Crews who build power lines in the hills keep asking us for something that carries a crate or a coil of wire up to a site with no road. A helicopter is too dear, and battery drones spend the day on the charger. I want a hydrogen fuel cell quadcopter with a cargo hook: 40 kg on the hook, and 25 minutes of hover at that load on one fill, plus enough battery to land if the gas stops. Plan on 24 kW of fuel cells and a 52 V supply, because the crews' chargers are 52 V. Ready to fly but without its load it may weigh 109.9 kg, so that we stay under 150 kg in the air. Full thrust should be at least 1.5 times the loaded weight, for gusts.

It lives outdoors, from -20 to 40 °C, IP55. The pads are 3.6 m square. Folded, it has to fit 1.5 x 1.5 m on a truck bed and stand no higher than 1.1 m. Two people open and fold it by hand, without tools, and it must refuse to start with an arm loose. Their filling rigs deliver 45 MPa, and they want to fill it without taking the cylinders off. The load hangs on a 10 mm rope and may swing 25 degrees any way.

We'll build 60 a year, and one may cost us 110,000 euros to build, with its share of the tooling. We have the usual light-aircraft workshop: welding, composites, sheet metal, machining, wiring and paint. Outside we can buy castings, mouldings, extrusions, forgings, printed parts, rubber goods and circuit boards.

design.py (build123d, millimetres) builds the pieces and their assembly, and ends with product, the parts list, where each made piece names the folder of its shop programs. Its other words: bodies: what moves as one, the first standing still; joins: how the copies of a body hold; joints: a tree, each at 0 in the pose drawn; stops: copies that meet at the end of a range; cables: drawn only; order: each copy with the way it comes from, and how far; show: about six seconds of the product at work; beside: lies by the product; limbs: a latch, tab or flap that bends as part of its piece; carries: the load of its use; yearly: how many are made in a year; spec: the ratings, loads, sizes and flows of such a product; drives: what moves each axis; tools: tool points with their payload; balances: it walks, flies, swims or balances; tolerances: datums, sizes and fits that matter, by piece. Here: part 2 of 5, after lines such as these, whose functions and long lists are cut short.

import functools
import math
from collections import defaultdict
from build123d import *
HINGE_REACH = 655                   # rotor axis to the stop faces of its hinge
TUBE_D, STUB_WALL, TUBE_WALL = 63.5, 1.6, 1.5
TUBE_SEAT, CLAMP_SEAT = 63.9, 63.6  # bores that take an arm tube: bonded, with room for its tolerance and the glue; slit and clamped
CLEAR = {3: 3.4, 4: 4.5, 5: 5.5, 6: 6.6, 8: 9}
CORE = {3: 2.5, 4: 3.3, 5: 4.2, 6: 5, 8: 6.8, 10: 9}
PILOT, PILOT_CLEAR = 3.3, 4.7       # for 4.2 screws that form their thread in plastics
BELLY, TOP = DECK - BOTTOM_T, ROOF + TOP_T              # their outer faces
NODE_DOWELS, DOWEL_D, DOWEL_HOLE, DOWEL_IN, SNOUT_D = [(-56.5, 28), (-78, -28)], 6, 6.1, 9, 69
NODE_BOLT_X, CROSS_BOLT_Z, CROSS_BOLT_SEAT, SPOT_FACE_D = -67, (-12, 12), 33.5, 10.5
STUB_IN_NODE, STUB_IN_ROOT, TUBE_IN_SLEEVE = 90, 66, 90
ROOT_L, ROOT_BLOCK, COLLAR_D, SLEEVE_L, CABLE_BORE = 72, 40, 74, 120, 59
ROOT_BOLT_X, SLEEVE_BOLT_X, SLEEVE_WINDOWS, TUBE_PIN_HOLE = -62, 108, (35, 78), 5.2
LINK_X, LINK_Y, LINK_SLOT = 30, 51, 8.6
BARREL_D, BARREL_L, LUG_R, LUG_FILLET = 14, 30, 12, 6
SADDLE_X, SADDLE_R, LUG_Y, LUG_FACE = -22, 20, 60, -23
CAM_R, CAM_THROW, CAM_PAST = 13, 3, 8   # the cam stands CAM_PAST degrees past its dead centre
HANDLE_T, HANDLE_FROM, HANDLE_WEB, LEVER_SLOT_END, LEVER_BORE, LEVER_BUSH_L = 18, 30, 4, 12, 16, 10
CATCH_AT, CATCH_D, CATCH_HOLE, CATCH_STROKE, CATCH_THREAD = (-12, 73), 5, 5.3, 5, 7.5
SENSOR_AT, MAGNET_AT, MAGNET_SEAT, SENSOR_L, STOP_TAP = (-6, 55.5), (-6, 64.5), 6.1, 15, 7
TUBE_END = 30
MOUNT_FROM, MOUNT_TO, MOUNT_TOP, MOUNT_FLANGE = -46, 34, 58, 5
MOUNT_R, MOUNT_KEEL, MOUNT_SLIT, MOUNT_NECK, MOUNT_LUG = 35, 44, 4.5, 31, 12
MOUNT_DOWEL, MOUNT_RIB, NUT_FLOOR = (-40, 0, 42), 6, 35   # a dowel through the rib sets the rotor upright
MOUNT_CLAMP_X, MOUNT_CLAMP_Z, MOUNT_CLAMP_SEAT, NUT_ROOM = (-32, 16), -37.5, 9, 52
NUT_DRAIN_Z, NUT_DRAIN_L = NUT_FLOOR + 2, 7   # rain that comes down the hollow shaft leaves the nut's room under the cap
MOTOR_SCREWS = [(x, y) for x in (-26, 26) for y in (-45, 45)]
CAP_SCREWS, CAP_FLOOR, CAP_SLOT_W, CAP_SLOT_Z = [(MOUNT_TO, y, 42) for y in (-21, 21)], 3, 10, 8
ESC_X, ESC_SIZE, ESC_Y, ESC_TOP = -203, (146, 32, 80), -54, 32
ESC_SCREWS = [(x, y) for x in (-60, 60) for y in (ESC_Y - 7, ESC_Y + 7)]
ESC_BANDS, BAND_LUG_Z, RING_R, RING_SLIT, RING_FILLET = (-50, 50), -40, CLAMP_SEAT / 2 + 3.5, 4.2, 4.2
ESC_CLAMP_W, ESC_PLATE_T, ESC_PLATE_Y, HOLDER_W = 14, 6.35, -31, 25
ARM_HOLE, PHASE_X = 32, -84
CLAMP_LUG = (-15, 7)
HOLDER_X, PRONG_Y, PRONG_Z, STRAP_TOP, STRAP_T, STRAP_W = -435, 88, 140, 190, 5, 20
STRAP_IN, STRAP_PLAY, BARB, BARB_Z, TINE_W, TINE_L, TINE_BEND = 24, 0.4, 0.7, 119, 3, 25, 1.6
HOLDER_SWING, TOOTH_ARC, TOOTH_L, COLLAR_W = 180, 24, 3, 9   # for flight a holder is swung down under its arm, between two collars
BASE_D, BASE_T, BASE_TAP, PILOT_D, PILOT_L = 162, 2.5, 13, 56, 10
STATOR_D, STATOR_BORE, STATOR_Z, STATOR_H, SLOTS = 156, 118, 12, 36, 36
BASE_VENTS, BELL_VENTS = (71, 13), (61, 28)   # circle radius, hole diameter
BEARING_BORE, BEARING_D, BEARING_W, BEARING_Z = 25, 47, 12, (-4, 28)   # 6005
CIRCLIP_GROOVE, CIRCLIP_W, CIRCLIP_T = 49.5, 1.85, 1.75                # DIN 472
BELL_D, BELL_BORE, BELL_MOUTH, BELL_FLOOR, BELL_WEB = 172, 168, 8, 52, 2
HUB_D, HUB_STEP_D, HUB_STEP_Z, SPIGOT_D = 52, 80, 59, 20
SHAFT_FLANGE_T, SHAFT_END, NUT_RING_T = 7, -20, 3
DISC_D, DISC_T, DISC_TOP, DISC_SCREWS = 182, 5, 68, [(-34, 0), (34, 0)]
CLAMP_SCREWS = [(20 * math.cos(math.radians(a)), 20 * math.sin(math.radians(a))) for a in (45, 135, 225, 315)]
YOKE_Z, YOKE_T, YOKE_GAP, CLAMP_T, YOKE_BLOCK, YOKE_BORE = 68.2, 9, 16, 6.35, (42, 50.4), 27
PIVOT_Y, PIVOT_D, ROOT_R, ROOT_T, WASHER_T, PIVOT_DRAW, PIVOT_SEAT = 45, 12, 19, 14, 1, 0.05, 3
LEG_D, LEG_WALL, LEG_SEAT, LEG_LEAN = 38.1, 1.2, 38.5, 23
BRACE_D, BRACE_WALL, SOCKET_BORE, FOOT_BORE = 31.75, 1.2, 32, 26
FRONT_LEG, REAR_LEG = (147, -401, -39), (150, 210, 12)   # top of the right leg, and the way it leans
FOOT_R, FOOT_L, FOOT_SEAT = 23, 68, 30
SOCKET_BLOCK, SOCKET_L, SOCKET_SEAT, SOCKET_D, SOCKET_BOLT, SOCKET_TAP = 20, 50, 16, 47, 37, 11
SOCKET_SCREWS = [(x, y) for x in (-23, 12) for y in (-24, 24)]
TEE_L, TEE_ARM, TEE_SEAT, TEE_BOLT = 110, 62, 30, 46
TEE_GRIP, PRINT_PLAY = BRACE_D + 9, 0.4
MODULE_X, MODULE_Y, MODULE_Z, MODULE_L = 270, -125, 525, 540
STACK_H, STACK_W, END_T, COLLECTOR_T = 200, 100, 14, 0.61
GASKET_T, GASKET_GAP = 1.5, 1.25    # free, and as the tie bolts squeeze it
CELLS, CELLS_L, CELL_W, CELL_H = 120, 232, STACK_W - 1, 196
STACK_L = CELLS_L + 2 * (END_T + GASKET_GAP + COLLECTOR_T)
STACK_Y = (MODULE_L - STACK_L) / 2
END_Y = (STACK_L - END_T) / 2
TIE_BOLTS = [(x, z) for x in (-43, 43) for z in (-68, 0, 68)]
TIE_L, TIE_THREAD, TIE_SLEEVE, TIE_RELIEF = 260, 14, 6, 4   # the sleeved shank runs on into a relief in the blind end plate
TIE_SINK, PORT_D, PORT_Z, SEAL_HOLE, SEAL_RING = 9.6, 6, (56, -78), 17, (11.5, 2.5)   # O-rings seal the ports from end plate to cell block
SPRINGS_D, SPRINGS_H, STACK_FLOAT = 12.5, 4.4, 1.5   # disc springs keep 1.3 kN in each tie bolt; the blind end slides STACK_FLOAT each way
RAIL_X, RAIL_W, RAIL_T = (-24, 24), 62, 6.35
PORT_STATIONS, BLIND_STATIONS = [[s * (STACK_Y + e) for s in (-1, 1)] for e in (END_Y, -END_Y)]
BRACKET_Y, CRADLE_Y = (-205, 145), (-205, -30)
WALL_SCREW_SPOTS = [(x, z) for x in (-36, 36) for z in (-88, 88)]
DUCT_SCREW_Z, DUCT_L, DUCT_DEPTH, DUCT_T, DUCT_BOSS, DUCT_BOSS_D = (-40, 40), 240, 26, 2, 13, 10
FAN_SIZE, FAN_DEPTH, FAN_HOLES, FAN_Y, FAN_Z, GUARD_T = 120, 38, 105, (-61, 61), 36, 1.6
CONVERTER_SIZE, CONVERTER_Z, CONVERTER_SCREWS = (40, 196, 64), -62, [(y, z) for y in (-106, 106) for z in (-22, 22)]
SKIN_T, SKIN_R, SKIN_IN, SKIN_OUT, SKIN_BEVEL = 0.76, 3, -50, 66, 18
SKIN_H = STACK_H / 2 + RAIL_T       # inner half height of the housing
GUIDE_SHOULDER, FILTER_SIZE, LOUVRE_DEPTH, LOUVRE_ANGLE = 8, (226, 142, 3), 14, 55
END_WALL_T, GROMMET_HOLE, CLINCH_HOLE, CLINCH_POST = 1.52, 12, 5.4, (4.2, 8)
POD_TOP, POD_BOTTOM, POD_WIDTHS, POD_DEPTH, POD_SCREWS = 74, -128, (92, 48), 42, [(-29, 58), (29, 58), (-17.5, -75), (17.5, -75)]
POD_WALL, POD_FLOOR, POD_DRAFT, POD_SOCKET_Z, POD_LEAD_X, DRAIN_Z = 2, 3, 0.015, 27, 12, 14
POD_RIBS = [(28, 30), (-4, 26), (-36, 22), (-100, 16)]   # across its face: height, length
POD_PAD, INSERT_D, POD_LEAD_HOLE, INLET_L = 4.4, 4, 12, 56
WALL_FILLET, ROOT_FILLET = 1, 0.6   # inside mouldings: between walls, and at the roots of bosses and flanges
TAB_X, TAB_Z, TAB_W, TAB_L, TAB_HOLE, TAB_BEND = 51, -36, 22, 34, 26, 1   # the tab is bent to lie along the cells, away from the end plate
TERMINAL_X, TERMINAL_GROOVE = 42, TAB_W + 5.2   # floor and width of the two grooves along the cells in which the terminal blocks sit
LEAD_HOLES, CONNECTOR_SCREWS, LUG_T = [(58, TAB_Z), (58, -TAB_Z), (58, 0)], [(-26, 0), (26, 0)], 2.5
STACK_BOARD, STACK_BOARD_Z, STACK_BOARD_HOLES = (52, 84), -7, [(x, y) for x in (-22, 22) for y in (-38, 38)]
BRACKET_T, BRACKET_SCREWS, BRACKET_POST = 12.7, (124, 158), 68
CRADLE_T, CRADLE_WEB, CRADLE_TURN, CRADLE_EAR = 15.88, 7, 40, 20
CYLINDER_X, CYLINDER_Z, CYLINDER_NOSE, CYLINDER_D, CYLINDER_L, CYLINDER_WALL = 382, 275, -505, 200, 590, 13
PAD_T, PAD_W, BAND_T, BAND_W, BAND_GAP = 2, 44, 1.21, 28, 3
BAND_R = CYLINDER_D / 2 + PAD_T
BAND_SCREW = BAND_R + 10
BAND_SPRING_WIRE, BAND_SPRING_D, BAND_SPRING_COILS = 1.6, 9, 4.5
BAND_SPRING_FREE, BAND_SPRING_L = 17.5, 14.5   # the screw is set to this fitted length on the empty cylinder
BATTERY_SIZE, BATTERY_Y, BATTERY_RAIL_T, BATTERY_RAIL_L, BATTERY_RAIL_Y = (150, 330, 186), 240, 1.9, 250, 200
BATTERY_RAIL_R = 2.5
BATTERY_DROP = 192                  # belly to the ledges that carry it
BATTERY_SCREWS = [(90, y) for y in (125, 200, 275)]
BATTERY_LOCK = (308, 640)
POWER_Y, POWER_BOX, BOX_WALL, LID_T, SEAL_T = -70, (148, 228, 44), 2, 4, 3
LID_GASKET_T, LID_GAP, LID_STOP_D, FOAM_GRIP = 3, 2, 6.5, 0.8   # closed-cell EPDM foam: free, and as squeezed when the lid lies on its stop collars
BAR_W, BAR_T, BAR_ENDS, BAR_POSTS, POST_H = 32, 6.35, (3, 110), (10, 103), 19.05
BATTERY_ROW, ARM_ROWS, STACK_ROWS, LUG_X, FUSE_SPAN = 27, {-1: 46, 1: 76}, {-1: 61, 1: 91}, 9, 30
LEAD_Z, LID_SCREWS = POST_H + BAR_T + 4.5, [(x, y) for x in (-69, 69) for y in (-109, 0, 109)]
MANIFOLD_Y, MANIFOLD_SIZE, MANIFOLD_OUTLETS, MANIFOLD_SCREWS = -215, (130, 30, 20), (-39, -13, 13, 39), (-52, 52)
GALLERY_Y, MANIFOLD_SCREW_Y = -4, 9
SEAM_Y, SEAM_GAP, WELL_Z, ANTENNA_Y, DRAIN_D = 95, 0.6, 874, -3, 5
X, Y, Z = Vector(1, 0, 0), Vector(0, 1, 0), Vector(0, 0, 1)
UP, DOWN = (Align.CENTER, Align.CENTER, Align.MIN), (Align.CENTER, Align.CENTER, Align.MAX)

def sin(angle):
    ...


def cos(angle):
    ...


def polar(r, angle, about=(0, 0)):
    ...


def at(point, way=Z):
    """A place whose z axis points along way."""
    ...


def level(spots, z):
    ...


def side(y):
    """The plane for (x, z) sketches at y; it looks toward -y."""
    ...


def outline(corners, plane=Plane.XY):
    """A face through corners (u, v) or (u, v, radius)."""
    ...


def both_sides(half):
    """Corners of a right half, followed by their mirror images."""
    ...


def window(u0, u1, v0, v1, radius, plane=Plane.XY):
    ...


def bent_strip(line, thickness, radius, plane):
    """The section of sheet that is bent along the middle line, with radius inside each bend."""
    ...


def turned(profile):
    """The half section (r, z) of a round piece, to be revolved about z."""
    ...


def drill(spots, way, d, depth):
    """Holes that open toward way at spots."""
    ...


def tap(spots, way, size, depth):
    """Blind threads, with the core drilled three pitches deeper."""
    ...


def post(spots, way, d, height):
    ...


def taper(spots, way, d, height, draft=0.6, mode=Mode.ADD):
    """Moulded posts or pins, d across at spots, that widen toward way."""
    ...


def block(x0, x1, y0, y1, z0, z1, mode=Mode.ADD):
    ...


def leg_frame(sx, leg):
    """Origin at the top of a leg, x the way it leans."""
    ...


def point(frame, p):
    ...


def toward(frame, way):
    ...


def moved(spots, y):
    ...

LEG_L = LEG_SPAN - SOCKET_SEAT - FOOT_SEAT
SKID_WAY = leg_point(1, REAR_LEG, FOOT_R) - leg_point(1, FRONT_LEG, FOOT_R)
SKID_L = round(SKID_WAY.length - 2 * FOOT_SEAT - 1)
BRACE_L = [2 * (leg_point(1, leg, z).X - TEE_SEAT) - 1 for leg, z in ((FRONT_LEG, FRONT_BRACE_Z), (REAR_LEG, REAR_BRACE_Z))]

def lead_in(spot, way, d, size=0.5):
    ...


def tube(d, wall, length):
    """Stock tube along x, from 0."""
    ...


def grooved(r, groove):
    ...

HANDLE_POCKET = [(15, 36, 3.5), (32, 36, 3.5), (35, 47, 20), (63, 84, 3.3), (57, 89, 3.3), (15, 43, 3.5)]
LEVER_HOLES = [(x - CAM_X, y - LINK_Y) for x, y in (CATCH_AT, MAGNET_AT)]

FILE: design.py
def make_latch_lever():
    """An eccentric on the link's barrel; closed, its heel lies on the root's lug, and the safety catch stands in its underside."""
    heel, centre = LUG_Y - LINK_Y, polar(CAM_THROW, -CAM_PAST)
    relief = (16.7, heel)   # clears the saddle's lip
    with BuildPart() as lever:
        with BuildSketch():
            with Locations(centre):
                Circle(CAM_R)
            add(outline([centre, relief, (37, heel, 2), (38, 44, 40), (72, 88, 8), (88, 86, 3), (90, 95, 3), (66, 103, 14), (8, 42, 40), polar(CAM_R - 0.5, 140, centre)]))
            with Locations(relief):
                Circle(3.7, mode=Mode.SUBTRACT)
        extrude(amount=BARREL_L / 2, both=True)
        for s in (-1, 1):  # the handle is slimmer than the cam, and sunk to a web
            extrude(window(-20, 110, HANDLE_FROM, 110, 1, Plane.XY.offset(s * HANDLE_T / 2)), s * BARREL_L, mode=Mode.SUBTRACT)
            extrude(outline(HANDLE_POCKET, Plane.XY.offset(s * HANDLE_WEB / 2)), s * BARREL_L, mode=Mode.SUBTRACT)
            lead_in((0, 0, s * BARREL_L / 2), Z * s, LEVER_BORE)
        drill([(0, 0, BARREL_L)], Z, LEVER_BORE, 2 * BARREL_L)
        for hole, d, depth in zip(LEVER_HOLES, (CATCH_HOLE, MAGNET_SEAT), (7, 3)):
            drill([(*hole, -BARREL_L / 2)], -Z, d, depth)
        extrude(window(-30, LEVER_SLOT_END, -LINK_SLOT / 2, LINK_SLOT / 2, LINK_SLOT / 2 - 0.1, Plane.YZ.offset(-4)), 60, mode=Mode.SUBTRACT)  # the rod meets this slot's floor at the end of the swing
    return lever.part


# ================================================================ outer arm
ARM_TUBE_FROM = SLEEVE_L - TUBE_IN_SLEEVE - HINGE_REACH
ARM_TUBE_L = TUBE_END - ARM_TUBE_FROM


def make_arm_tube():
    with BuildPart() as part:
        tube(TUBE_D, TUBE_WALL, ARM_TUBE_L)
        drill([(SLEEVE_BOLT_X - SLEEVE_L + TUBE_IN_SLEEVE, -TUBE_D, z) for z in CROSS_BOLT_Z], -Y, TUBE_PIN_HOLE, 2 * TUBE_D)
        drill([(MOUNT_DOWEL[0] - ARM_TUBE_FROM, 0, TUBE_D / 2)], Z, DOWEL_HOLE, 5)
        drill([(x - ARM_TUBE_FROM, -TUBE_D, 0) for x in (ESC_X, PHASE_X)], -Y, ARM_HOLE, TUBE_D)  # for the controller's cables
    return part.part


def mount_section(x, half, top):
    """The ring round the tube with its lugs, and what stands on it: half wide, up to top."""
    with BuildSketch(Plane.YZ.offset(x)) as shape:
        Circle(MOUNT_R)
        add(window(-MOUNT_LUG, MOUNT_LUG, -MOUNT_KEEL, 0, 1))
        add(outline(both_sides([(half, 0), (half, top)])))
        fillet([v for v in shape.sketch_local.vertices() if abs(math.hypot(v.X, v.Y) - MOUNT_R) < 1e-4 and abs(v.Y) > 1], 7.5)
    return shape.sketch


def make_motor_mount():
    with BuildPart() as mount:
        extrude(mount_section(MOUNT_FROM, MOUNT_RIB, MOUNT_DOWEL[2]), -MOUNT_TO - MOUNT_FROM)
        extrude(mount_section(-MOUNT_TO, MOUNT_NECK, MOUNT_TOP), 2 * MOUNT_TO)
        extrude(window(-MOUNT_TO, MOUNT_TO, -52, 52, 7, Plane.XY.offset(MOUNT_TOP - MOUNT_FLANGE)), MOUNT_FLANGE)
        drill([(MOUNT_FROM, 0, 0)], -X, CLAMP_SEAT, TUBE_END - MOUNT_FROM)
        drill([(MOUNT_TO, 0, 0)], X, CABLE_BORE, 10)  # the tube ends on this shoulder
        lead_in((MOUNT_FROM, 0, 0), -X, CLAMP_SEAT)
        drill([(0, 0, MOUNT_TOP)], Z, PILOT_D + 0.05, PILOT_L + 2)
        lead_in((0, 0, MOUNT_TOP), Z, PILOT_D + 0.05)
        drill([(0, 0, MOUNT_TOP)], Z, NUT_ROOM, MOUNT_TOP - NUT_FLOOR)
        for way in (Y, -Y):
            drill([(0, way.Y * MOUNT_NECK, NUT_DRAIN_Z)], way, DRAIN_D, NUT_DRAIN_L)
        drill([MOUNT_DOWEL], Z, DOWEL_D - 0.02, 14)
        drill(level(MOTOR_SCREWS, MOUNT_TOP), Z, CLEAR[6], MOUNT_FLANGE)
        block(MOUNT_FROM, MOUNT_TO, -MOUNT_SLIT / 2, MOUNT_SLIT / 2, -MOUNT_KEEL, -20, Mode.SUBTRACT)
        drill([(x, -MOUNT_R, MOUNT_CLAMP_Z) for x in MOUNT_CLAMP_X], -Y, 9.5, MOUNT_R - MOUNT_CLAMP_SEAT)
        drill([(x, -MOUNT_R, MOUNT_CLAMP_Z) for x in MOUNT_CLAMP_X], -Y, CLEAR[5], MOUNT_R)
        drill([(x, MOUNT_R, MOUNT_CLAMP_Z) for x in MOUNT_CLAMP_X], Y, 5, MOUNT_R)
        tap(CAP_SCREWS, X, 4, 9)
    return mount.part


def cap_rim(x, lean=0.6):
    """Height of the cap's rim."""
    return MOUNT_TOP - MOUNT_FLANGE - 1.5 + (MOUNT_TO + 10 - x) * sin(lean)


def cap_cup(wall=0.0):
    """The cap's outside, or its inside, whose open top leans 4 degrees: core and cavity shut on each other there."""
    def section(x):
        inset, top = wall - (MOUNT_TO + 10 - x) * sin(0.6), cap_rim(x, 4) + wall if wall else cap_rim(x)
        return outline(both_sides([(20 - inset / 2, inset - MOUNT_KEEL - 3, 16 - inset), (MOUNT_R + 3 - inset, -12, 32 - inset), (MOUNT_R + 3 - inset, top)]), Plane.YZ.offset(x))
    with BuildPart() as body:
        loft([section(MOUNT_FROM - wall), section(80)])
        split(bisect_by=Plane((55 - wall, 0, 0), z_dir=(cos(8), 0, -sin(8))), keep=Keep.BOTTOM)
        fillet(body.faces().sort_by(Axis.X)[-1].edges().sort_by(Axis.Z)[:-1], 13 - wall)
    return body.part


def cap_room():
    with BuildPart() as room:
        add(cap_cup(2))
        taper(CAP_SCREWS, X, 12, 40, mode=Mode.SUBTRACT)
    return room.part


def cap_slots(sy):
    """The two slots in a side of the cap, under the motor's screws."""
    with BuildPart() as slots:
        for x, _ in MOTOR_SCREWS[::2]:
            extrude(window(x - CAP_SLOT_W / 2, x + CAP_SLOT_W / 2, CAP_SLOT_Z, 100, 3, side(sy * MOUNT_R)), 40, dir=Y * sy, taper=-1)
    return slots.part


def make_mount_cap():
    seats = [(x + CAP_FLOOR, y, z) for x, y, z in CAP_SCREWS]
    with BuildPart() as cap:
        add(cap_cup())
        add(cap_room(), mode=Mode.SUBTRACT)
        add([cap_slots(sy) for sy in (-1, 1)], mode=Mode.SUBTRACT)
        taper(seats, X, 8.4, 40, mode=Mode.SUBTRACT)
        drill(seats, X, CLEAR[4], CAP_FLOOR)
    return cap.part


def slit_ring(width, arms, opening=None):
    """A ring round the arm tube with arms on it, and lugs underneath that a screw draws together."""
    with BuildSketch(Plane.YZ) as shape:
        add(arms)
        if opening:
            add(opening, mode=Mode.SUBTRACT)
        Circle(RING_R)
        add(window(*CLAMP_LUG, BAND_LUG_Z - 6, -26, 2))
        fillet([v for v in shape.sketch_local.vertices() if abs(math.hypot(v.X, v.Y) - RING_R) < 1e-4 and abs(v.Y) > 1], RING_FILLET)
        Circle(CLAMP_SEAT / 2, mode=Mode.SUBTRACT)
        Rectangle(RING_SLIT, 2 * RING_R, align=(Align.CENTER, Align.MAX), mode=Mode.SUBTRACT)
    extrude(shape.sketch, width / 2, both=True)
    drill([(0, CLAMP_LUG[1], BAND_LUG_Z)], Y, PILOT_CLEAR, CLAMP_LUG[1])
    drill([(0, CLAMP_LUG[1], BAND_LUG_Z)], Y, PILOT, CLAMP_LUG[1] - CLAMP_LUG[0])


def make_controller_clamp():
    with BuildPart() as clamp:
        slit_ring(ESC_CLAMP_W, window(ESC_Y + ESC_SIZE[1] / 2, 0, -22, ESC_TOP, 2))
        drill([(0, ESC_PLATE_Y, ESC_TOP)], Z, PILOT, 15)
    return clamp.part


def make_controller_plate():
    with BuildPart() as plate:
        extrude(window(-ESC_SIZE[0] / 2, ESC_SIZE[0] / 2, ESC_Y - 15, ESC_PLATE_Y + 7, 4), ESC_PLATE_T)
        extrude(window(-42, 42, ESC_Y + 2, ESC_Y + 16, 3), ESC_PLATE_T, mode=Mode.SUBTRACT)
        drill(level(ESC_SCREWS, ESC_PLATE_T), Z, CLEAR[4], ESC_PLATE_T)
        drill([(x, ESC_PLATE_Y, ESC_PLATE_T) for x in ESC_BANDS], Z, PILOT_CLEAR, ESC_PLATE_T)
    return plate.part


def ring_sector(x, start, end, length):
    """A piece of a ring round the arm tube, from x on, between two angles from its +y side."""
    with BuildSketch(Plane.YZ.offset(x)) as sector:
        Circle(RING_R)
        Circle(TUBE_SEAT / 2, mode=Mode.SUBTRACT)
        add(outline([(0, 0), *[polar(2 * RING_R, start + (end - start) * k / 3) for k in range(4)]]), mode=Mode.INTERSECT)
    extrude(sector.sketch, length)


def make_blade_holder():
    """Two prongs and a rest under the folded blades, with pockets for a strap. The ring's screw sets its friction on the tube."""
    y, z = PRONG_Y, PRONG_Z
    with BuildPart() as holder:
        slit_ring(HOLDER_W, outline(both_sides([(27, 17), (y + 5, z - STRAP_IN - 4, 10), (y + 5, z, 1)])), outline(both_sides([(19, 25), (y - 5, z - STRAP_IN - 5, 6), (y - 5, z - 5, RING_FILLET)])))
        for x in (-HOLDER_W / 2 - TOOTH_L, HOLDER_W / 2):  # these teeth meet the collars' stops
            ring_sector(x, 90 - TOOTH_ARC / 2, 90 + TOOTH_ARC / 2, TOOTH_L)
        with BuildSketch(Plane.XY.offset(z)), Locations((0, -y), (0, y)):
            Rectangle(STRAP_W + STRAP_PLAY, STRAP_T + STRAP_PLAY)
        extrude(amount=-STRAP_IN, mode=Mode.SUBTRACT)
        for s in (-1, 1):  # the strap's barbs catch in these windows
            block(-HOLDER_W, HOLDER_W, s * y - (STRAP_T + STRAP_PLAY) / 2, s * y + (STRAP_T + STRAP_PLAY) / 2, z - STRAP_IN, BARB_Z + 1, Mode.SUBTRACT)
    return holder.part


def make_holder_collar():
    """Bonded to the tube on each side of a holder, whose tooth runs in its cut-out from upright to hanging."""
    half = (HOLDER_SWING + TOOTH_ARC) / 2
    with BuildPart() as collar:
        post([(TOOTH_L, 0, 0)], X, 2 * RING_R, COLLAR_W - TOOTH_L)
        drill([(COLLAR_W, 0, 0)], X, TUBE_SEAT, COLLAR_W)
        ring_sector(0, half, 360 - half, TOOTH_L)
    return collar.part


def make_blade_strap():
    """The bow over the folded blades; some 20 N pull its four barbed tines out of the holder. For flight it is stowed there again."""
    tip, w = PRONG_Z - STRAP_IN, STRAP_W / 2
    line = [(-PRONG_Y, tip), (-PRONG_Y, STRAP_TOP - STRAP_T / 2), (PRONG_Y, STRAP_TOP - STRAP_T / 2), (PRONG_Y, tip)]
    with BuildPart() as strap:
        extrude(bent_strip(line, STRAP_T, 14, Plane.YZ), w, both=True)
        fillet([e for f in strap.faces().filter_by(Axis.X) for e in f.edges() if e.center().Z > tip + 1], 1)
        for y in (-PRONG_Y, PRONG_Y):
            extrude(outline(both_sides([(w - 1, tip), (w + BARB, BARB_Z), (w - 1, BARB_Z + BARB + 1)]), side(y)), STRAP_T / 2 - 1, both=True)
        extrude(window(TINE_W - w, w - TINE_W, tip - 10, tip + TINE_L + 3, 3, side(0)), 2 * PRONG_Y, both=True, mode=Mode.SUBTRACT)
    return strap.part


# ================================================================ motor and blade clamp
# Half sections (r, z), each from a free end toward the flange
BEARING_TOP, STATOR_TOP, STATOR_SEAT, SPOKE_H, NOTCH_H = BEARING_Z[1] + BEARING_W, STATOR_Z + STATOR_H, STATOR_BORE / 2 - 0.025, 18, 11   # the stator is bonded: a press fit on aluminium lets go in frost
NOTCH = (42, 70, -15, 15)
BASE_ABOVE = [(STATOR_SEAT - 0.5, STATOR_TOP), (STATOR_SEAT, STATOR_TOP - 1), (STATOR_SEAT, STATOR_Z), (STATOR_SEAT + 2, STATOR_Z), (STATOR_SEAT + 2, BASE_T), (BASE_D / 2, BASE_T)]
BASE_BELOW = [(PILOT_D / 2 - 0.5, -PILOT_L), (PILOT_D / 2, 0.5 - PILOT_L), (PILOT_D / 2, 0), (BASE_D / 2 - 1.5, 0), (BASE_D / 2, 1.5)]
BEARING_SEAT = BEARING_D / 2 - 0.01   # N7
BASE_BORE = [(BEARING_SEAT + 0.5, -PILOT_L), (BEARING_SEAT, 0.5 - PILOT_L), (BEARING_SEAT, BEARING_TOP), (20.5, BEARING_TOP), (20.5, BEARING_TOP + 2)]
BASE_GROOVE = (CIRCLIP_GROOVE / 2, BEARING_Z[0] - CIRCLIP_W, BEARING_Z[0])
JOURNAL_R, JOURNAL_END, SHAFT_FLANGE_Z, SHAFT_TOP, SHAFT_BORE = BEARING_BORE / 2 + 0.005, BEARING_Z[0] - NUT_RING_T + 1, BELL_FLOOR - SHAFT_FLANGE_T, YOKE_Z + 6, 14
SHAFT_THREAD, SHAFT_RELIEF = [(9, SHAFT_END), (10, SHAFT_END + 1)], (8.85, JOURNAL_END - 3, JOURNAL_END)
SHAFT_JOURNAL = [(JOURNAL_R - 0.5, JOURNAL_END), (JOURNAL_R, JOURNAL_END + 0.5), (JOURNAL_R, BEARING_TOP), (15.5, BEARING_TOP), (15.5, SHAFT_FLANGE_Z), (25.5, SHAFT_FLANGE_Z)]
SHAFT_SPIGOT = [(SPIGOT_D / 2 - 0.815, SHAFT_TOP), (SPIGOT_D / 2 - 0.015, SHAFT_TOP - 0.8), (SPIGOT_D / 2 - 0.015, BELL_FLOOR), (25.5, BELL_FLOOR)]
BELL_TOP = BELL_FLOOR + BELL_WEB
BELL_INSIDE = [(BELL_BORE / 2 + 0.5, BELL_MOUTH), (BELL_BORE / 2, BELL_MOUTH + 0.5), (BELL_BORE / 2, STATOR_TOP), (83, STATOR_TOP), (83, BELL_FLOOR)]
BELL_HUB = [(SPIGOT_D / 2 + 0.5, BELL_FLOOR), (SPIGOT_D / 2, BELL_FLOOR + 0.5), (SPIGOT_D / 2, YOKE_Z)]

BELL_OUTSIDE = [(HUB_D / 2, YOKE_Z), (HUB_D / 2, HUB_STEP_Z), (HUB_STEP_D / 2, HUB_STEP_Z), (HUB_STEP_D / 2, BELL_TOP), (BELL_D / 2 - 2, BELL_TOP), (BELL_D / 2, BELL_TOP - 2)]
BASE_VENT_SPOTS = [(*polar(BASE_VENTS[0], a), BASE_T) for a in range(30, 360, 30)]
BELL_VENT_SPOTS = [(*polar(BELL_VENTS[0], a), BELL_TOP) for a in range(0, 360, 36)]


def make_motor_base():
    with BuildPart() as base:
        revolve(turned([*BASE_BORE[:2], *grooved(BEARING_SEAT, BASE_GROOVE), *BASE_BORE[2:], (56, BEARING_TOP + 2), (56, STATOR_TOP), *BASE_ABOVE, *BASE_BELOW[::-1]]))
        with BuildSketch(Plane.XY.offset(SPOKE_H)):
            Circle(56)
            Circle(PILOT_D / 2, mode=Mode.SUBTRACT)
        extrude(amount=STATOR_H, mode=Mode.SUBTRACT)
        with BuildSketch() as windows:  # between the four spokes that take the screws
            Circle(55.8)
            Circle(PILOT_D / 2 + 0.5, mode=Mode.SUBTRACT)
            for x, y in MOTOR_SCREWS[:2]:
                Rectangle(130, 11, rotation=math.degrees(math.atan2(y, x)), mode=Mode.SUBTRACT)
            fillet(windows.vertices(), 6)
        extrude(amount=SPOKE_H, mode=Mode.SUBTRACT)
        extrude(window(*NOTCH, 6), NOTCH_H, mode=Mode.SUBTRACT)  # the phase leads' way
        drill(BASE_VENT_SPOTS, Z, BASE_VENTS[1], BASE_T)
        tap(level(MOTOR_SCREWS, 0), -Z, 6, BASE_TAP)
    return base.part


def make_motor_shaft():
    with BuildPart() as shaft:
        revolve(turned([(SHAFT_BORE / 2, SHAFT_END), *SHAFT_THREAD, *grooved(10, SHAFT_RELIEF)[:3], *SHAFT_JOURNAL, *SHAFT_SPIGOT[::-1], (SHAFT_BORE / 2, SHAFT_TOP)]))
        drill(level(CLAMP_SCREWS, BELL_FLOOR), Z, 6, SHAFT_FLANGE_T)
    return shaft.part


def ring(outside, bore, length):
    with BuildPart() as part:
        Cylinder(outside / 2, length, align=UP)
        Hole(bore / 2)
    return part.part


SPACER_L = BEARING_Z[1] - BEARING_Z[0] - BEARING_W


def make_inner_spacer():
    return ring(30, BEARING_BORE + 0.1, SPACER_L)


def make_outer_spacer():
    return ring(BEARING_D - 0.1, 43.5, SPACER_L)


def make_nut_ring():
    return ring(30, BEARING_BORE + 0.1, NUT_RING_T)


def make_motor_bell():
    with BuildPart() as bell:
        revolve(turned([*BELL_INSIDE, *BELL_HUB, *BELL_OUTSIDE, (BELL_D / 2, BELL_MOUTH)]))
        drill(BELL_VENT_SPOTS, Z, BELL_VENTS[1], BELL_WEB)  # cooling air rises through these
        drill(level(CLAMP_SCREWS, YOKE_Z), Z, CLEAR[6], YOKE_Z - BELL_FLOOR)
        drill(level(DISC_SCREWS, HUB_STEP_Z), Z, 4, HUB_STEP_Z - BELL_FLOOR)
    return bell.part


def make_fan_disc():
    """The motor's lid; its vanes throw the cooling air out through the gap below its rim."""
    under, web = DISC_TOP - DISC_T, BELL_TOP + 0.4
    with BuildPart() as disc:
        revolve(turned([(HUB_D / 2 + 0.3, HUB_STEP_Z), (HUB_STEP_D / 2, HUB_STEP_Z), (HUB_STEP_D / 2, under + 2), (DISC_D / 2 - 3, under + 2), (DISC_D / 2 - 3, under), (DISC_D / 2, under), (DISC_D / 2, DISC_TOP, 2), (HUB_D / 2 + 0.3, DISC_TOP)]))
        with BuildSketch(Plane.XY.offset(web)):
            with PolarLocations(63, 10, 18):
                Rectangle(36, 2)
        extrude(amount=under + 3 - web)
        drill([(0, s * PIVOT_Y, DISC_TOP) for s in (-1, 1)], Z, 15, DISC_T)  # for the heads of the pivot bolts
        with Locations(*level(DISC_SCREWS, DISC_TOP)):
            CounterSinkHole(CLEAR[4] / 2, 4.5, counter_sink_angle=90)
    return disc.part


def make_blade_yoke():
    with BuildPart() as yoke:
        w, l = YOKE_BLOCK[0] / 2, YOKE_BLOCK[1] / 2
        extrude(outline(both_sides([(14, -PIVOT_Y - 16, 15), (w, -l), (w, l), (14, PIVOT_Y + 16, 15)])), YOKE_T)
        extrude(window(-YOKE_BLOCK[0] / 2, YOKE_BLOCK[0] / 2, -YOKE_BLOCK[1] / 2, YOKE_BLOCK[1] / 2, 1.5), YOKE_T + YOKE_GAP)  # stops the folded blades
        drill([(0, 0, YOKE_T + YOKE_GAP)], Z, SPIGOT_D, YOKE_T + YOKE_GAP)
        drill(level(CLAMP_SCREWS, YOKE_T + YOKE_GAP), Z, CLEAR[6], YOKE_T + YOKE_GAP)
        drill([(0, 0, YOKE_T + YOKE_GAP)], Z, YOKE_BORE, YOKE_GAP)
        lead_in((0, 0, 0), -Z, SPIGOT_D)
        drill([(0, s * PIVOT_Y, YOKE_T) for s in (-1, 1)], Z, 8.2, YOKE_T)
        drill([(0, s * PIVOT_Y, YOKE_T) for s in (-1, 1)], Z, PIVOT_D, PIVOT_SEAT)
    return yoke.part


def make_clamp_plate():
    half = [(17, -PIVOT_Y - 17, 16), (17, -36, 8), (13, -29, 6), (22, -20, 6), (22, -9, 6), (15, 0, 8), (22, 9, 6), (22, 20, 6), (13, 29, 6), (17, 36, 8), (17, PIVOT_Y + 17, 16)]
    with BuildPart() as plate:
        extrude(outline(both_sides(half)), CLAMP_T)
        drill([(0, 0, CLAMP_T)], Z, 16, CLAMP_T)
        drill(level(CLAMP_SCREWS, CLAMP_T), Z, CLEAR[6], CLAMP_T)
        drill([(0, s * PIVOT_Y, CLAMP_T) for s in (-1, 1)], Z, PIVOT_D, CLAMP_T)
    return plate.part


def make_pivot_sleeve():
    """Seated in yoke and clamp plate, it carries the blade's pull. Bolt and lock nut clamp it solid; it is faced a little short, so that the plate presses the thrust washers."""
    return ring(PIVOT_D - 0.05, 8.2, PIVOT_SEAT + YOKE_GAP + CLAMP_T - PIVOT_DRAW)


# ================================================================ landing gear
LEG_WAY = Vector(sin(LEG_LEAN), 0, -cos(LEG_LEAN))


def make_leg_socket():
    square = Plane(LEG_WAY * SOCKET_BLOCK, x_dir=Y, z_dir=LEG_WAY)
    with BuildPart() as socket:
        extrude(outline([(x, y, 5) for y, x in both_sides([(29.5, -29), (29.5, 18), (12, 31)])]), -45)
        split(bisect_by=square, keep=Keep.BOTTOM)
        with BuildSketch(square):
            Circle(SOCKET_D / 2)
            Rectangle(SOCKET_D - 2, SOCKET_D, mode=Mode.INTERSECT)  # flats for the bolt
        extrude(amount=SOCKET_L - SOCKET_BLOCK)
        drill([LEG_WAY * SOCKET_L], LEG_WAY, LEG_SEAT, SOCKET_L - SOCKET_SEAT)
        lead_in(LEG_WAY * SOCKET_L, LEG_WAY, LEG_SEAT)
        drill([LEG_WAY * SOCKET_SEAT], LEG_WAY, SOCKET_BORE, SOCKET_SEAT + 8)
        drill([LEG_WAY * SOCKET_BOLT + Y * SOCKET_D], Y, CLEAR[5], 2 * SOCKET_D)
        tap(level(SOCKET_SCREWS, 0), Z, 6, SOCKET_TAP)
    return socket.part


def gear_tube(d, wall, length, bolts=()):
    with BuildPart() as part:
        tube(d, wall, length)
        if bolts:
            drill([(x, d, 0) for x in bolts], Y, CLEAR[5], 2 * d)
    return part.part


def make_leg():
    return gear_tube(LEG_D, LEG_WALL, LEG_L, [SOCKET_BOLT - SOCKET_SEAT])


def make_skid():
    return gear_tube(LEG_D, LEG_WALL, SKID_L)


def brace_bolts(length):
    return TEE_BOLT - TEE_SEAT - 0.5, length - TEE_BOLT + TEE_SEAT + 0.5


def make_front_brace():
    return gear_tube(BRACE_D, BRACE_WALL, BRACE_L[0], brace_bolts(BRACE_L[0]))


def make_rear_brace():
    return gear_tube(BRACE_D, BRACE_WALL, BRACE_L[1], brace_bolts(BRACE_L[1]))


def leg_up(sx, leg):
    return toward(leg_frame(sx, leg), tuple(-LEG_WAY))


def foot(angle):
    """The corner where a leg meets the skid, which lies along x."""
    with BuildPart() as part:
        Sphere(FOOT_R, rotation=(90, 0, 200))
        for way, d in ((X, 2 * FOOT_R - 2), (Vector(cos(angle), sin(angle), 0), 2 * FOOT_R - 1)):
            post([(0, 0, 0)], way, d, FOOT_L - 12)
            with Locations(at(way * (FOOT_L - 12), way)):
                Cone(d / 2, LEG_D / 2 + 1.5, 12, align=UP)
        for way in (X, Vector(cos(angle), sin(angle), 0)):
            drill([way * FOOT_L], way, LEG_D + PRINT_PLAY, FOOT_L - FOOT_SEAT)
            drill([way * FOOT_SEAT], way, FOOT_BORE, FOOT_SEAT - 2)
    return part.part


def make_front_foot():
    return foot(leg_up(1, FRONT_LEG).get_angle(SKID_WAY))


def make_rear_foot():
    return foot(leg_up(1, REAR_LEG).get_angle(-SKID_WAY))


def tee(angle):
    """Joins the brace, which lies along x, to a leg; webs fill both corners."""
    up, d, r = Vector(cos(angle), sin(angle), 0), LEG_D + 6.5, BRACE_D / 2
    with BuildPart() as part:
        with BuildSketch(Plane(up * -TEE_L / 2, x_dir=X - up * cos(angle), z_dir=up)):
            Circle(d / 2)
        extrude(amount=TEE_L)
        chamfer(part.edges().filter_by(GeomType.CIRCLE), 1.5)
        post([(0, 0, 0)], X, BRACE_D + 7, TEE_ARM)
        out = Vector(sin(angle), -cos(angle), 0) * (d / 2 - 2)
        above, below = out + up * (TEE_L / 2 - 6), out - up * (TEE_L / 2 - 6)
        web = [(0, 0), (below.X, below.Y), (out.X + 8, -r - 8, 40), (TEE_ARM - 2, -r - 1), (TEE_ARM - 2, r + 1), (out.X + 14, r + 4, 12), (above.X, above.Y)]
        extrude(outline(web), 6, both=True)
        post([(TEE_BOLT, 0, -TEE_GRIP / 2)], Z, 12, TEE_GRIP)
        drill([up * TEE_L], up, LEG_D + PRINT_PLAY, 2 * TEE_L)
        drill([(TEE_ARM, 0, 0)], X, BRACE_D + PRINT_PLAY, TEE_ARM - TEE_SEAT)
        drill([(TEE_BOLT, 0, TEE_GRIP / 2)], Z, CLEAR[5], TEE_GRIP)
    return part.part


def make_front_tee():
    return tee(leg_up(1, FRONT_LEG).get_angle(-X))


def make_rear_tee():
    return tee(leg_up(1, REAR_LEG).get_angle(-X))


# ================================================================ fuel cell modules
END_FLOOR, END_RIB, END_RIBS, END_CORNER = 1.5, 2, (-68, -40, -20, 0, 20, 40, 68), 3.3


def end_pockets(ports):
    """What is milled away between rim, ribs and bosses."""
    w, h = STACK_W / 2, STACK_H / 2
    with BuildSketch() as rooms:
        Rectangle(STACK_W - 2 * END_RIB, STACK_H - 2 * END_RIB)
        with Locations(*[(0, z) for z in END_RIBS]):
            Rectangle(STACK_W, END_RIB, mode=Mode.SUBTRACT)
        bosses = [((math.copysign(w, x), z), (32, 18) if ports else (25, 11)) for x, z in TIE_BOLTS] + [((s * w, z), (23, 9)) for s in (-1, 1) for z in DUCT_SCREW_Z]
        bosses += [((x, s * h), (10, 31)) for x in RAIL_X for s in (-1, 1)]
        if ports:
            bosses += [((math.copysign(w, x), math.copysign(h, z)), (60, 33)) for x, z in WALL_SCREW_SPOTS] + [((0, 54), (20, 28)), ((0, -83), (20, 30))]
        for middle, size in bosses:
            with Locations(middle):
                Rectangle(*size, mode=Mode.SUBTRACT)
    return [offset(core, END_CORNER) for room in rooms.faces() for core in offset(room, -END_CORNER, kind=Kind.INTERSECTION).faces()]


def end_plate(ports):
    """Ribbed outside."""
    pockets = end_pockets(ports)
    with BuildPart() as plate:
        extrude(window(-STACK_W / 2, STACK_W / 2, -STACK_H / 2, STACK_H / 2, 3), END_T)
        for pocket in pockets:
            extrude(Pos(0, 0, END_FLOOR) * pocket, END_T, dir=Z, mode=Mode.SUBTRACT)
        for way in (Y, -Y):
            tap([(x, way.Y * STACK_H / 2, END_T / 2) for x in RAIL_X], way, 5, 11)
        for way in (X, -X):
            tap([(way.X * STACK_W / 2, z, END_T / 2) for z in DUCT_SCREW_Z], way, 4, 8)
        if ports:
            drill(level(TIE_BOLTS, END_T), Z, TIE_SLEEVE + 0.3, END_T)
            with BuildSketch(Plane.XY.offset(END_T)), Locations(*[(x + math.copysign(5, x), z) for x, z in TIE_BOLTS]):  # for the disc springs
                SlotCenterToCenter(10, SPRINGS_D + 0.5)
            extrude(amount=-TIE_SINK, mode=Mode.SUBTRACT)
            drill([(0, z, END_T) for z in PORT_Z], Z, 10, END_T)  # M10 x 1 gas ports
            tap(level(WALL_SCREW_SPOTS, END_T), Z, 4, 8)
        else:
            drill(level(TIE_BOLTS, END_T), Z, 5, END_T)
            drill(level(TIE_BOLTS, 0), -Z, TIE_SLEEVE + 0.3, TIE_RELIEF)
    return plate.part


def make_port_end_plate():
    return end_plate(True)


def make_blind_end_plate():
    return end_plate(False)


def cell_face(port=PORT_D, ports=PORT_Z, grooves=(TAB_Z, -TAB_Z)):
    with BuildSketch() as face:
        RectangleRounded(CELL_W, CELL_H, 3)
        for z in grooves:
            add(window(TERMINAL_X, CELL_W, z - TERMINAL_GROOVE / 2, z + TERMINAL_GROOVE / 2, 0.3), mode=Mode.SUBTRACT)
        with Locations(*TIE_BOLTS):  # the tie bolts keep the layers in line
            Circle(TIE_SLEEVE / 2 + 0.15, mode=Mode.SUBTRACT)
        with Locations(*[(0, z) for z in ports]):
            Circle(port / 2, mode=Mode.SUBTRACT)
    return face.sketch


def make_stack_gasket():  # insulates the collector from the end plate; an ear stands out past each tab
    with BuildPart() as gasket:
        extrude(cell_face(SEAL_HOLE, grooves=()), GASKET_T)
        with BuildSketch(), GridLocations(STACK_W - 4, 2 * -TAB_Z, 2, 2):
            RectangleRounded(10, TAB_W + 12, 2)
        extrude(amount=GASKET_T)
    return gasket.part


def collector_face():
    """A collector is turned over for the other end of the stack, so it has both pairs of holes for the O-rings."""
    return cell_face(port=SEAL_HOLE, ports=[s * z for s in (-1, 1) for z in PORT_Z])


def make_current_collector():  # z = 0 lies on the cells
    t = COLLECTOR_T / 2
    with BuildPart() as collector:
        extrude(collector_face(), -COLLECTOR_T)
        extrude(bent_strip([(30, -t), (TAB_X + t, -t), (TAB_X + t, TAB_L)], COLLECTOR_T, TAB_BEND, side(TAB_Z)), TAB_W / 2, both=True)
        drill([(TAB_X + COLLECTOR_T, TAB_Z, TAB_HOLE)], X, CLEAR[5], COLLECTOR_T)
    return collector.part


def make_terminal_block():
    """Carries a collector's tab and its nut on the cell block."""
    w = TAB_W / 2 + 0.3
    with BuildPart() as part:
        block(TERMINAL_X, TAB_X + 9, TAB_Z - w - 2, TAB_Z + w + 2, 14, TAB_L + 2)
        block(TAB_X, TAB_X + 9, TAB_Z - w, TAB_Z + w, 14, TAB_L + 2, Mode.SUBTRACT)
        with BuildSketch(at((TAB_X, TAB_Z, TAB_HOLE), X)):
            RegularPolygon(4.2, 6, major_radius=False)
        extrude(amount=-10, mode=Mode.SUBTRACT)
    return part.part


def float_slots():
    """The shoulder screws of the two blind end plates slide in these."""
    with BuildSketch() as slots, Locations(*[(x, y) for x in RAIL_X for y in BLIND_STATIONS]):
        SlotCenterToCenter(2 * STACK_FLOAT, 6.3, rotation=90)
    return slots.sketch


def make_stack_rail():
    stations = sorted({*BRACKET_Y, *CRADLE_Y})
    with BuildPart() as rail:
        extrude(window(-RAIL_W / 2, RAIL_W / 2, -MODULE_L / 2, MODULE_L / 2, 3), RAIL_T)
        for y0, y1 in ((-262, -135), (-127, -4), (4, 127), (135, 262)):
            extrude(window(-17, 17, y0, y1, 8), RAIL_T, mode=Mode.SUBTRACT)
        screws = sorted([*stations, *PORT_STATIONS, *BLIND_STATIONS])
        for y0, y1 in zip(screws, screws[1:]):  # narrower between the screws
            for x in (-RAIL_W / 2 - 6, RAIL_W / 2 + 6) if y1 - y0 > 50 else ():
                extrude(window(x - 10, x + 10, y0 + 8, y1 - 8, 9), RAIL_T, mode=Mode.SUBTRACT)
        drill([(x, y, RAIL_T) for x in RAIL_X for y in PORT_STATIONS], Z, CLEAR[5], RAIL_T)
        extrude(float_slots(), RAIL_T, mode=Mode.SUBTRACT)
        drill([(x, y, RAIL_T) for x in RAIL_X for y in stations], Z, 6, RAIL_T)
    return rail.part


def skin_line(out):
    """The housing's section, out outside its inner face."""
    h, w, b = SKIN_H + out, SKIN_OUT + out, SKIN_BEVEL + out * (2 - math.sqrt(2))
    return [(SKIN_IN, h), (w - b, h), (w, h - b), (w, b - h), (w - b, -h), (SKIN_IN, -h)]


def make_module_housing():
    with BuildPart() as housing:
        extrude(bent_strip(skin_line(SKIN_T / 2), SKIN_T, SKIN_R, side(0)), MODULE_L / 2, both=True)
        with BuildSketch(Plane.YZ.offset(SKIN_OUT - 1)):  # air intake slots
            with Locations((-STACK_Y, 0), (STACK_Y, 0)), GridLocations(16, 0, 14, 1):
                SlotOverall(130, 10, rotation=90)
        extrude(amount=3, mode=Mode.SUBTRACT)
        drill([(x, y, 2 * SKIN_H) for x in RAIL_X for y in PORT_STATIONS], Z, CLEAR[5], 4 * SKIN_H)
        extrude(float_slots(), 2 * SKIN_H, both=True, mode=Mode.SUBTRACT)
        drill([(x, y, 2 * SKIN_H) for x in RAIL_X for y in {*BRACKET_Y, *CRADLE_Y}], Z, CLEAR[6], 4 * SKIN_H)
    return housing.part


def make_module_end_wall():
    with BuildPart() as wall:
        extrude(outline([(*c, 4) for c in skin_line(SKIN_T)]), END_WALL_T)
        drill(level(WALL_SCREW_SPOTS, END_WALL_T), Z, CLEAR[4], END_WALL_T)
        for z, d in zip(PORT_Z, (24, 21)):  # for the two valves
            drill([(0, z, END_WALL_T)], Z, d, END_WALL_T)
        drill(level(LEAD_HOLES, END_WALL_T), Z, GROMMET_HOLE, END_WALL_T)
        drill(level(POD_SCREWS, END_WALL_T), Z, CLINCH_HOLE, END_WALL_T)
        drill(level(moved(STACK_BOARD_HOLES, STACK_BOARD_Z), END_WALL_T), Z, CLINCH_POST[0], END_WALL_T)
    return wall.part


POD_SOCKET = Plane((0, POD_TOP - POD_DRAFT * POD_SOCKET_Z, POD_SOCKET_Z), x_dir=X, z_dir=(0, 1, POD_DRAFT))


def pod_plan(z, inset):
    inset += POD_DRAFT * z
    (top, bottom), r = [w / 2 - inset for w in POD_WIDTHS], max(9 - inset, 2)
    return outline(both_sides([(bottom, POD_BOTTOM + inset, r), (top, POD_TOP - inset, r)]), Plane.XY.offset(z))


def pod_room():
    with BuildPart() as room:
        loft([pod_plan(-1, POD_WALL), pod_plan(POD_DEPTH - 9, POD_WALL), pod_plan(POD_DEPTH - POD_WALL, 6.8)], ruled=True)
        fillet(room.edges().filter_by(Plane.XY).filter_by_position(Axis.Z, 0, POD_DEPTH), WALL_FILLET)
        taper(level(POD_SCREWS, 0), Z, 12, POD_DEPTH, mode=Mode.SUBTRACT)
        fillet(room.edges(Select.NEW), ROOT_FILLET)
        for x, _ in CONNECTOR_SCREWS:  # pads for the connector's inserts
            extrude(outline([(x + u, v) for u, v in both_sides([(4, 5), (4.3, POD_SOCKET_Z - POD_DEPTH)])], POD_SOCKET.offset(-POD_PAD)), POD_PAD, mode=Mode.SUBTRACT)
    return room.part


def pod_shell():
    with BuildPart() as pod:
        loft([pod_plan(0, 0), pod_plan(POD_DEPTH - 8, 0), pod_plan(POD_DEPTH, 5.4)], ruled=True)
        for z, width in POD_RIBS:
            loft([window(-width / 2 - out, width / 2 + out, z - 0.5 - out, z + 0.5 + out, 0.3 + out, Plane.XY.offset(POD_DEPTH + high)) for high, out in ((-0.5, 0.3), (1, 0))])
        add(pod_room(), mode=Mode.SUBTRACT)
        taper(level(POD_SCREWS, POD_FLOOR), Z, 8.4, POD_DEPTH, mode=Mode.SUBTRACT)
        drill(level(POD_SCREWS, POD_FLOOR), Z, CLEAR[4], POD_FLOOR)
        drill([(0, PORT_Z[0], POD_DEPTH)], Z, 23.5, 6)
    return pod.part


def make_valve_pod():
    """The white tapered cover on each end of a module, over valves and controller."""
    with BuildPart() as pod:
        add(pod_shell())
        drill([POD_SOCKET.from_local_coords((x, y, 0)) for x, y in CONNECTOR_SCREWS], POD_SOCKET.z_dir, INSERT_D, POD_PAD + 1)
        drill([POD_SOCKET.from_local_coords((POD_LEAD_X, 0, 0))], POD_SOCKET.z_dir, POD_LEAD_HOLE, 3)
        drill([(0, POD_BOTTOM, DRAIN_Z)], -Y, 6.5, 4)  # the purge hose leaves here
    return pod.part


FAN_SCREWS = [(y + s * FAN_HOLES / 2, FAN_Z + s * FAN_HOLES / 2) for y in FAN_Y for s in (-1, 1)]
CONVERTER_SPOTS = [(y, CONVERTER_Z + z) for y, z in CONVERTER_SCREWS]


def duct_plan(z, inset):
    slope = z / DUCT_DEPTH
    return window(inset - DUCT_L / 2 + slope / 2, DUCT_L / 2 - slope / 2 - inset, inset - 99 + 4 * slope, 99 - inset - slope, 8 - inset, Plane.XY.offset(z))


def duct_room():
    with BuildPart() as room:
        loft([duct_plan(-1, DUCT_T), duct_plan(DUCT_DEPTH - DUCT_T, DUCT_T)])
        fillet(room.edges().group_by(Axis.Z)[-1], WALL_FILLET)
        taper(level(FAN_SCREWS[1:-1] + CONVERTER_SPOTS, DUCT_DEPTH - DUCT_BOSS), Z, DUCT_BOSS_D, DUCT_BOSS, mode=Mode.SUBTRACT)
        fillet(room.edges(Select.NEW), ROOT_FILLET)
        for x, y in (FAN_SCREWS[0], FAN_SCREWS[-1]):  # the two outer bosses are joined fully to the end walls
            loft([window(*sorted((x - math.copysign(r, x), x + math.copysign(12, x))), y - r, y + r, r - 0.5, Plane.XY.offset(DUCT_DEPTH - drop))
                  for r, drop in ((DUCT_BOSS_D / 2, DUCT_BOSS), (DUCT_BOSS_D / 2 + 0.15, 0))], mode=Mode.SUBTRACT)
    return room.part


def make_fan_duct():
    """The plenum on a stack's inboard face; z = 0 lies on the end plates."""
    with BuildPart() as duct:
        extrude(window(-STACK_L / 2, STACK_L / 2, -STACK_H / 2, STACK_H / 2, 4), 3)
        loft([duct_plan(1, 0), duct_plan(DUCT_DEPTH, 0)])
        fillet(duct.edges(Select.NEW), ROOT_FILLET)
        fillet(duct.edges().group_by(Axis.Z)[-1], WALL_FILLET + DUCT_T)
        add(duct_room(), mode=Mode.SUBTRACT)
        drill([(y, FAN_Z, DUCT_DEPTH) for y in FAN_Y], Z, FAN_SIZE - 10, 3)
        taper(level(FAN_SCREWS + CONVERTER_SPOTS, DUCT_DEPTH - DUCT_BOSS), Z, PILOT - 0.1, DUCT_BOSS, mode=Mode.SUBTRACT)
        extrude(window(-CONVERTER_SIZE[1] / 2 + 4, CONVERTER_SIZE[1] / 2 - 4, CONVERTER_Z + 14, CONVERTER_Z + 26, 4, Plane.XY.offset(DUCT_DEPTH)), -3, mode=Mode.SUBTRACT)  # the fans draw fresh air up through the converter's fins
        with BuildSketch(), Locations(*[(s * END_Y, z) for s in (-1, 1) for z in DUCT_SCREW_Z]):
            SlotCenterToCenter(STACK_FLOAT, CLEAR[4])
        extrude(amount=3, mode=Mode.SUBTRACT)
    return duct.part


def make_exhaust_louvre():
    """Guards the rearmost fan of a module, and turns its warm air down, under the battery.."""
    r, drop = FAN_SIZE / 2 - 3, LOUVRE_DEPTH * sin(LOUVRE_ANGLE) / cos(LOUVRE_ANGLE)
    with BuildPart() as louvre:
        for y in range(-40, 80, 14):
            extrude(outline([(y, 0), (y + 2, 0), (y + 2 - drop, LOUVRE_DEPTH), (y - drop, LOUVRE_DEPTH)], Plane.YZ), r, both=True)
        Cylinder(r + 1, LOUVRE_DEPTH, align=UP, mode=Mode.INTERSECT)
        with BuildSketch():
            Circle(r + 1.6)
            Circle(r, mode=Mode.SUBTRACT)
        extrude(amount=LOUVRE_DEPTH)
        with BuildSketch():
            RectangleRounded(FAN_SIZE, FAN_SIZE, 6)
            Circle(r, mode=Mode.SUBTRACT)
            with GridLocations(FAN_HOLES, FAN_HOLES, 2, 2):
                Circle(PILOT_CLEAR / 2, mode=Mode.SUBTRACT)
        extrude(amount=GUARD_T)
    return louvre.part


MODULE_TOP, MODULE_BOTTOM = MODULE_Z + SKIN_H + SKIN_T, MODULE_Z - SKIN_H - SKIN_T


def make_module_bracket():
    """The black outrigger from which a module hangs; drawn in the aircraft's x and z, less the module's top."""
    top, high, (inner, outer) = BELLY - MODULE_TOP, BRACKET_POST, [MODULE_X + x for x in RAIL_X]
    with BuildPart() as bracket:
        extrude(outline([(110, top), (176, top, 6), (232, high, 20), (336, high, 14), (340, 24, 10), (316, 0, 6), (224, 0, 10), (110, top - 24, 8)]), BRACKET_T)
        for corners in ([(inner + 9, 10), (outer - 9, 10), (outer - 9, high - 9), (inner + 9, high - 9)], [(outer + 9, 10), (313, 10), (330, 28), (327, high - 9), (outer + 9, high - 9)],
                        [(inner - 9, 10), (inner - 9, high - 9), (229, high - 9), (180, top - 17), (146, top - 34), (228, 10)]):
            extrude(outline([(*c, 3) for c in corners]), BRACKET_T, mode=Mode.SUBTRACT)
        tap([(x, top, BRACKET_T / 2) for x in BRACKET_SCREWS], Y, 6, 14)
        drill([(x, high, BRACKET_T / 2) for x in (inner, outer)], Y, CLEAR[6], high)
    return bracket.part


CRADLE_TOP, CRADLE_FOOT, CRADLE_BACK = MODULE_BOTTOM - CYLINDER_Z, 11, BAND_GAP + 7
CRADLE_WAY = 40, 90
CRADLE_SCREWS = [MODULE_X + x - CYLINDER_X for x in RAIL_X]


def make_cylinder_cradle():
    """Half a ring round the cylinder's axis, on a foot under the module."""
    left, right, under, turn = CRADLE_SCREWS[0] - 9, CRADLE_SCREWS[1] + 9, CRADLE_TOP - CRADLE_FOOT, Rot(0, 0, CRADLE_TURN)
    with BuildPart() as cradle:
        with BuildSketch():
            add(outline([(left, CRADLE_TOP, 2), (left, under, 2), (left + 17, under, 3), (left + 17, 30, 30), (-BAND_R - 2, -10), (-10, BAND_R + 3), (right + 4, CRADLE_TOP, 6)]))
            add(outline([(left + 25, under, 4), (left + 25, 30), (-100, 20), (-30, 105), (right + 2, under, 4)]), mode=Mode.SUBTRACT)
            Circle(BAND_R + CRADLE_WEB)
            add(turn * window(-BAND_R - CRADLE_EAR, BAND_R + CRADLE_EAR, CRADLE_BACK, CRADLE_BACK + 16, 3))
            add(turn * window(-200, 200, -200, CRADLE_BACK, 1), mode=Mode.SUBTRACT)
            Circle(BAND_R, mode=Mode.SUBTRACT)
        extrude(amount=CRADLE_T)
        drill([(x, CRADLE_TOP, CRADLE_T / 2) for x in CRADLE_SCREWS], Y, CLEAR[6], CRADLE_FOOT)
        drill([(CRADLE_SCREWS[1], CRADLE_WAY[0], CRADLE_T / 2)], -Y, 11, CRADLE_WAY[1] - CRADLE_WAY[0])  # lets screw and driver through
        drill([point(turn, (s * BAND_SCREW, CRADLE_BACK, CRADLE_T / 2)) for s in (-1, 1)], toward(turn, (0, -1, 0)), 5, 16)
    return cradle.part


BAND_FLANGE, BAND_BEND = CRADLE_BACK - BAND_GAP, 2

def make_cylinder_band():
    middle = BAND_R + BAND_T / 2
    with BuildPart() as band:
        with BuildSketch():
            Circle(BAND_R + BAND_T)
            Circle(BAND_R, mode=Mode.SUBTRACT)
            Rectangle(300, 150, align=(Align.CENTER, Align.MIN), mode=Mode.SUBTRACT)
            for s in (-1, 1):
                add(bent_strip([(s * middle, 0), (s * middle, BAND_FLANGE - BAND_T / 2), (s * (BAND_R + CRADLE_EAR), BAND_FLANGE - BAND_T / 2)], BAND_T, BAND_BEND, Plane.XY))
        extrude(amount=BAND_W / 2, both=True)
        drill([(s * BAND_SCREW, BAND_FLANGE, 0) for s in (-1, 1)], Y, CLEAR[5], BAND_T)
    return band.part


def make_band_spring():  # lets the band follow the cylinder as it swells with each fill and shrinks again
    return ring(BAND_SPRING_D, BAND_SPRING_D - 2 * BAND_SPRING_WIRE, BAND_SPRING_L)


def make_gas_manifold():  # M10 x 1 ports
    l, w, h = MANIFOLD_SIZE
    with BuildPart() as manifold:
        Box(l, w, h, align=DOWN)
        drill([(l / 2, GALLERY_Y, -h / 2)], X, CORE[10], l)
        for way in (X, -X):
            drill([(way.X * l / 2, GALLERY_Y, -h / 2)], way, 10, 9)
        tap([(x, GALLERY_Y, -h) for x in MANIFOLD_OUTLETS], -Z, 10, 8)
        drill([(x, MANIFOLD_SCREW_Y, 0) for x in MANIFOLD_SCREWS], Z, CLEAR[5], h)
    return manifold.part


# ================================================================ battery rails, bus bars, boards, front box
def battery_rail_line():
    t, web = BATTERY_RAIL_T / 2, BATTERY_SIZE[0] / 2 + 0.2 + BATTERY_RAIL_T / 2
    return [(100, -t), (web, -t), (web, -BATTERY_DROP - t), (web - 26, -BATTERY_DROP - t)]


def make_battery_rail():
    with BuildPart() as rail:
        extrude(bent_strip(battery_rail_line(), BATTERY_RAIL_T, BATTERY_RAIL_R, side(0)), BATTERY_RAIL_L / 2, both=True)
        for y in (-95, 5):
            extrude(window(y, y + 90, 25 - BATTERY_DROP, -25, 15, Plane.YZ.offset(70)), 10, mode=Mode.SUBTRACT)
        drill([(x, y - BATTERY_RAIL_Y, 0) for x, y in BATTERY_SCREWS], Z, CLEAR[5], BATTERY_RAIL_T)
        drill([(80, s * (BATTERY_LOCK[0] - BATTERY_RAIL_Y), BATTERY_LOCK[1] - BELLY) for s in (-1, 1)], X, CLEAR[6], 10)
    return rail.part


BAR_LUGS = [(sx * LUG_X, y) for sx in (-1, 1) for y in (*ARM_ROWS.values(), *STACK_ROWS.values())]


def make_bus_bar():  # 200 mm2 of copper, with a screw for each lead
    with BuildPart() as bar:
        extrude(window(-BAR_W / 2, BAR_W / 2, *BAR_ENDS, 4), BAR_T)
        drill([(0, y, BAR_T) for y in BAR_POSTS], Z, CLEAR[5], BAR_T)
        drill(level(BAR_LUGS, BAR_T), Z, 6, BAR_T)
        drill([(0, BATTERY_ROW, BAR_T)], Z, 8, BAR_T)
    return bar.part


# Holes (along the box, above the deck, the lead's diameter) in the power box's right wall; the left wall is the same, turned about
POWER_LEADS = [(BATTERY_ROW, LEAD_Z + 4, 14), *[(pole * y, LEAD_Z, 9) for pole in (-1, 1) for rows in (ARM_ROWS, STACK_ROWS) for y in rows.values()]]


def box_wall(size, screws):
    """The wall of a sealed box, with bosses and stop collars for its lid. It is set in elastic sealant on the deck, which is its floor."""
    w, l, h = size
    with BuildSketch() as wall:
        RectangleRounded(w, l, 4)
        RectangleRounded(w - 2 * BOX_WALL, l - 2 * BOX_WALL, 2, mode=Mode.SUBTRACT)
        with Locations(*screws):
            Circle(4.5)
    extrude(wall.sketch, h)
    post(level(screws, h), Z, LID_STOP_D, LID_GAP)
    drill(level(screws, h + LID_GAP), Z, PILOT_CLEAR, LID_GAP)
    drill(level(screws, h), Z, PILOT, 14)


def lid_face(size, screws, screw_hole, holes=()):
    with BuildSketch() as face:
        RectangleRounded(size[0], size[1], 4)
        with Locations(*screws):
            RectangleRounded(10, 10, 4)
            Circle(screw_hole / 2, mode=Mode.SUBTRACT)
        for x, y, d in holes:
            with Locations((x, y)):
                Circle(d / 2, mode=Mode.SUBTRACT)
    return face.sketch


def make_power_box():
    with BuildPart() as box:
        box_wall(POWER_BOX, LID_SCREWS)
        for sx in (-1, 1):
            for y, z, d in POWER_LEADS:
                drill([(sx * POWER_BOX[0] / 2, sx * y, z)], X * sx, d + 2, 10)
    return box.part


def make_power_lid():
    with BuildPart() as lid:
        extrude(lid_face(POWER_BOX, LID_SCREWS, PILOT_CLEAR), LID_T)
    return lid.part


def make_power_gasket():
    w, l = POWER_BOX[0] / 2, POWER_BOX[1] / 2
    with BuildPart() as gasket:
        extrude(lid_face(POWER_BOX, LID_SCREWS, LID_STOP_D - FOAM_GRIP), LID_GASKET_T)
        extrude(window(10 - w, w - 10, 5 - l, l - 5, 6), LID_GASKET_T, mode=Mode.SUBTRACT)
    return gasket.part
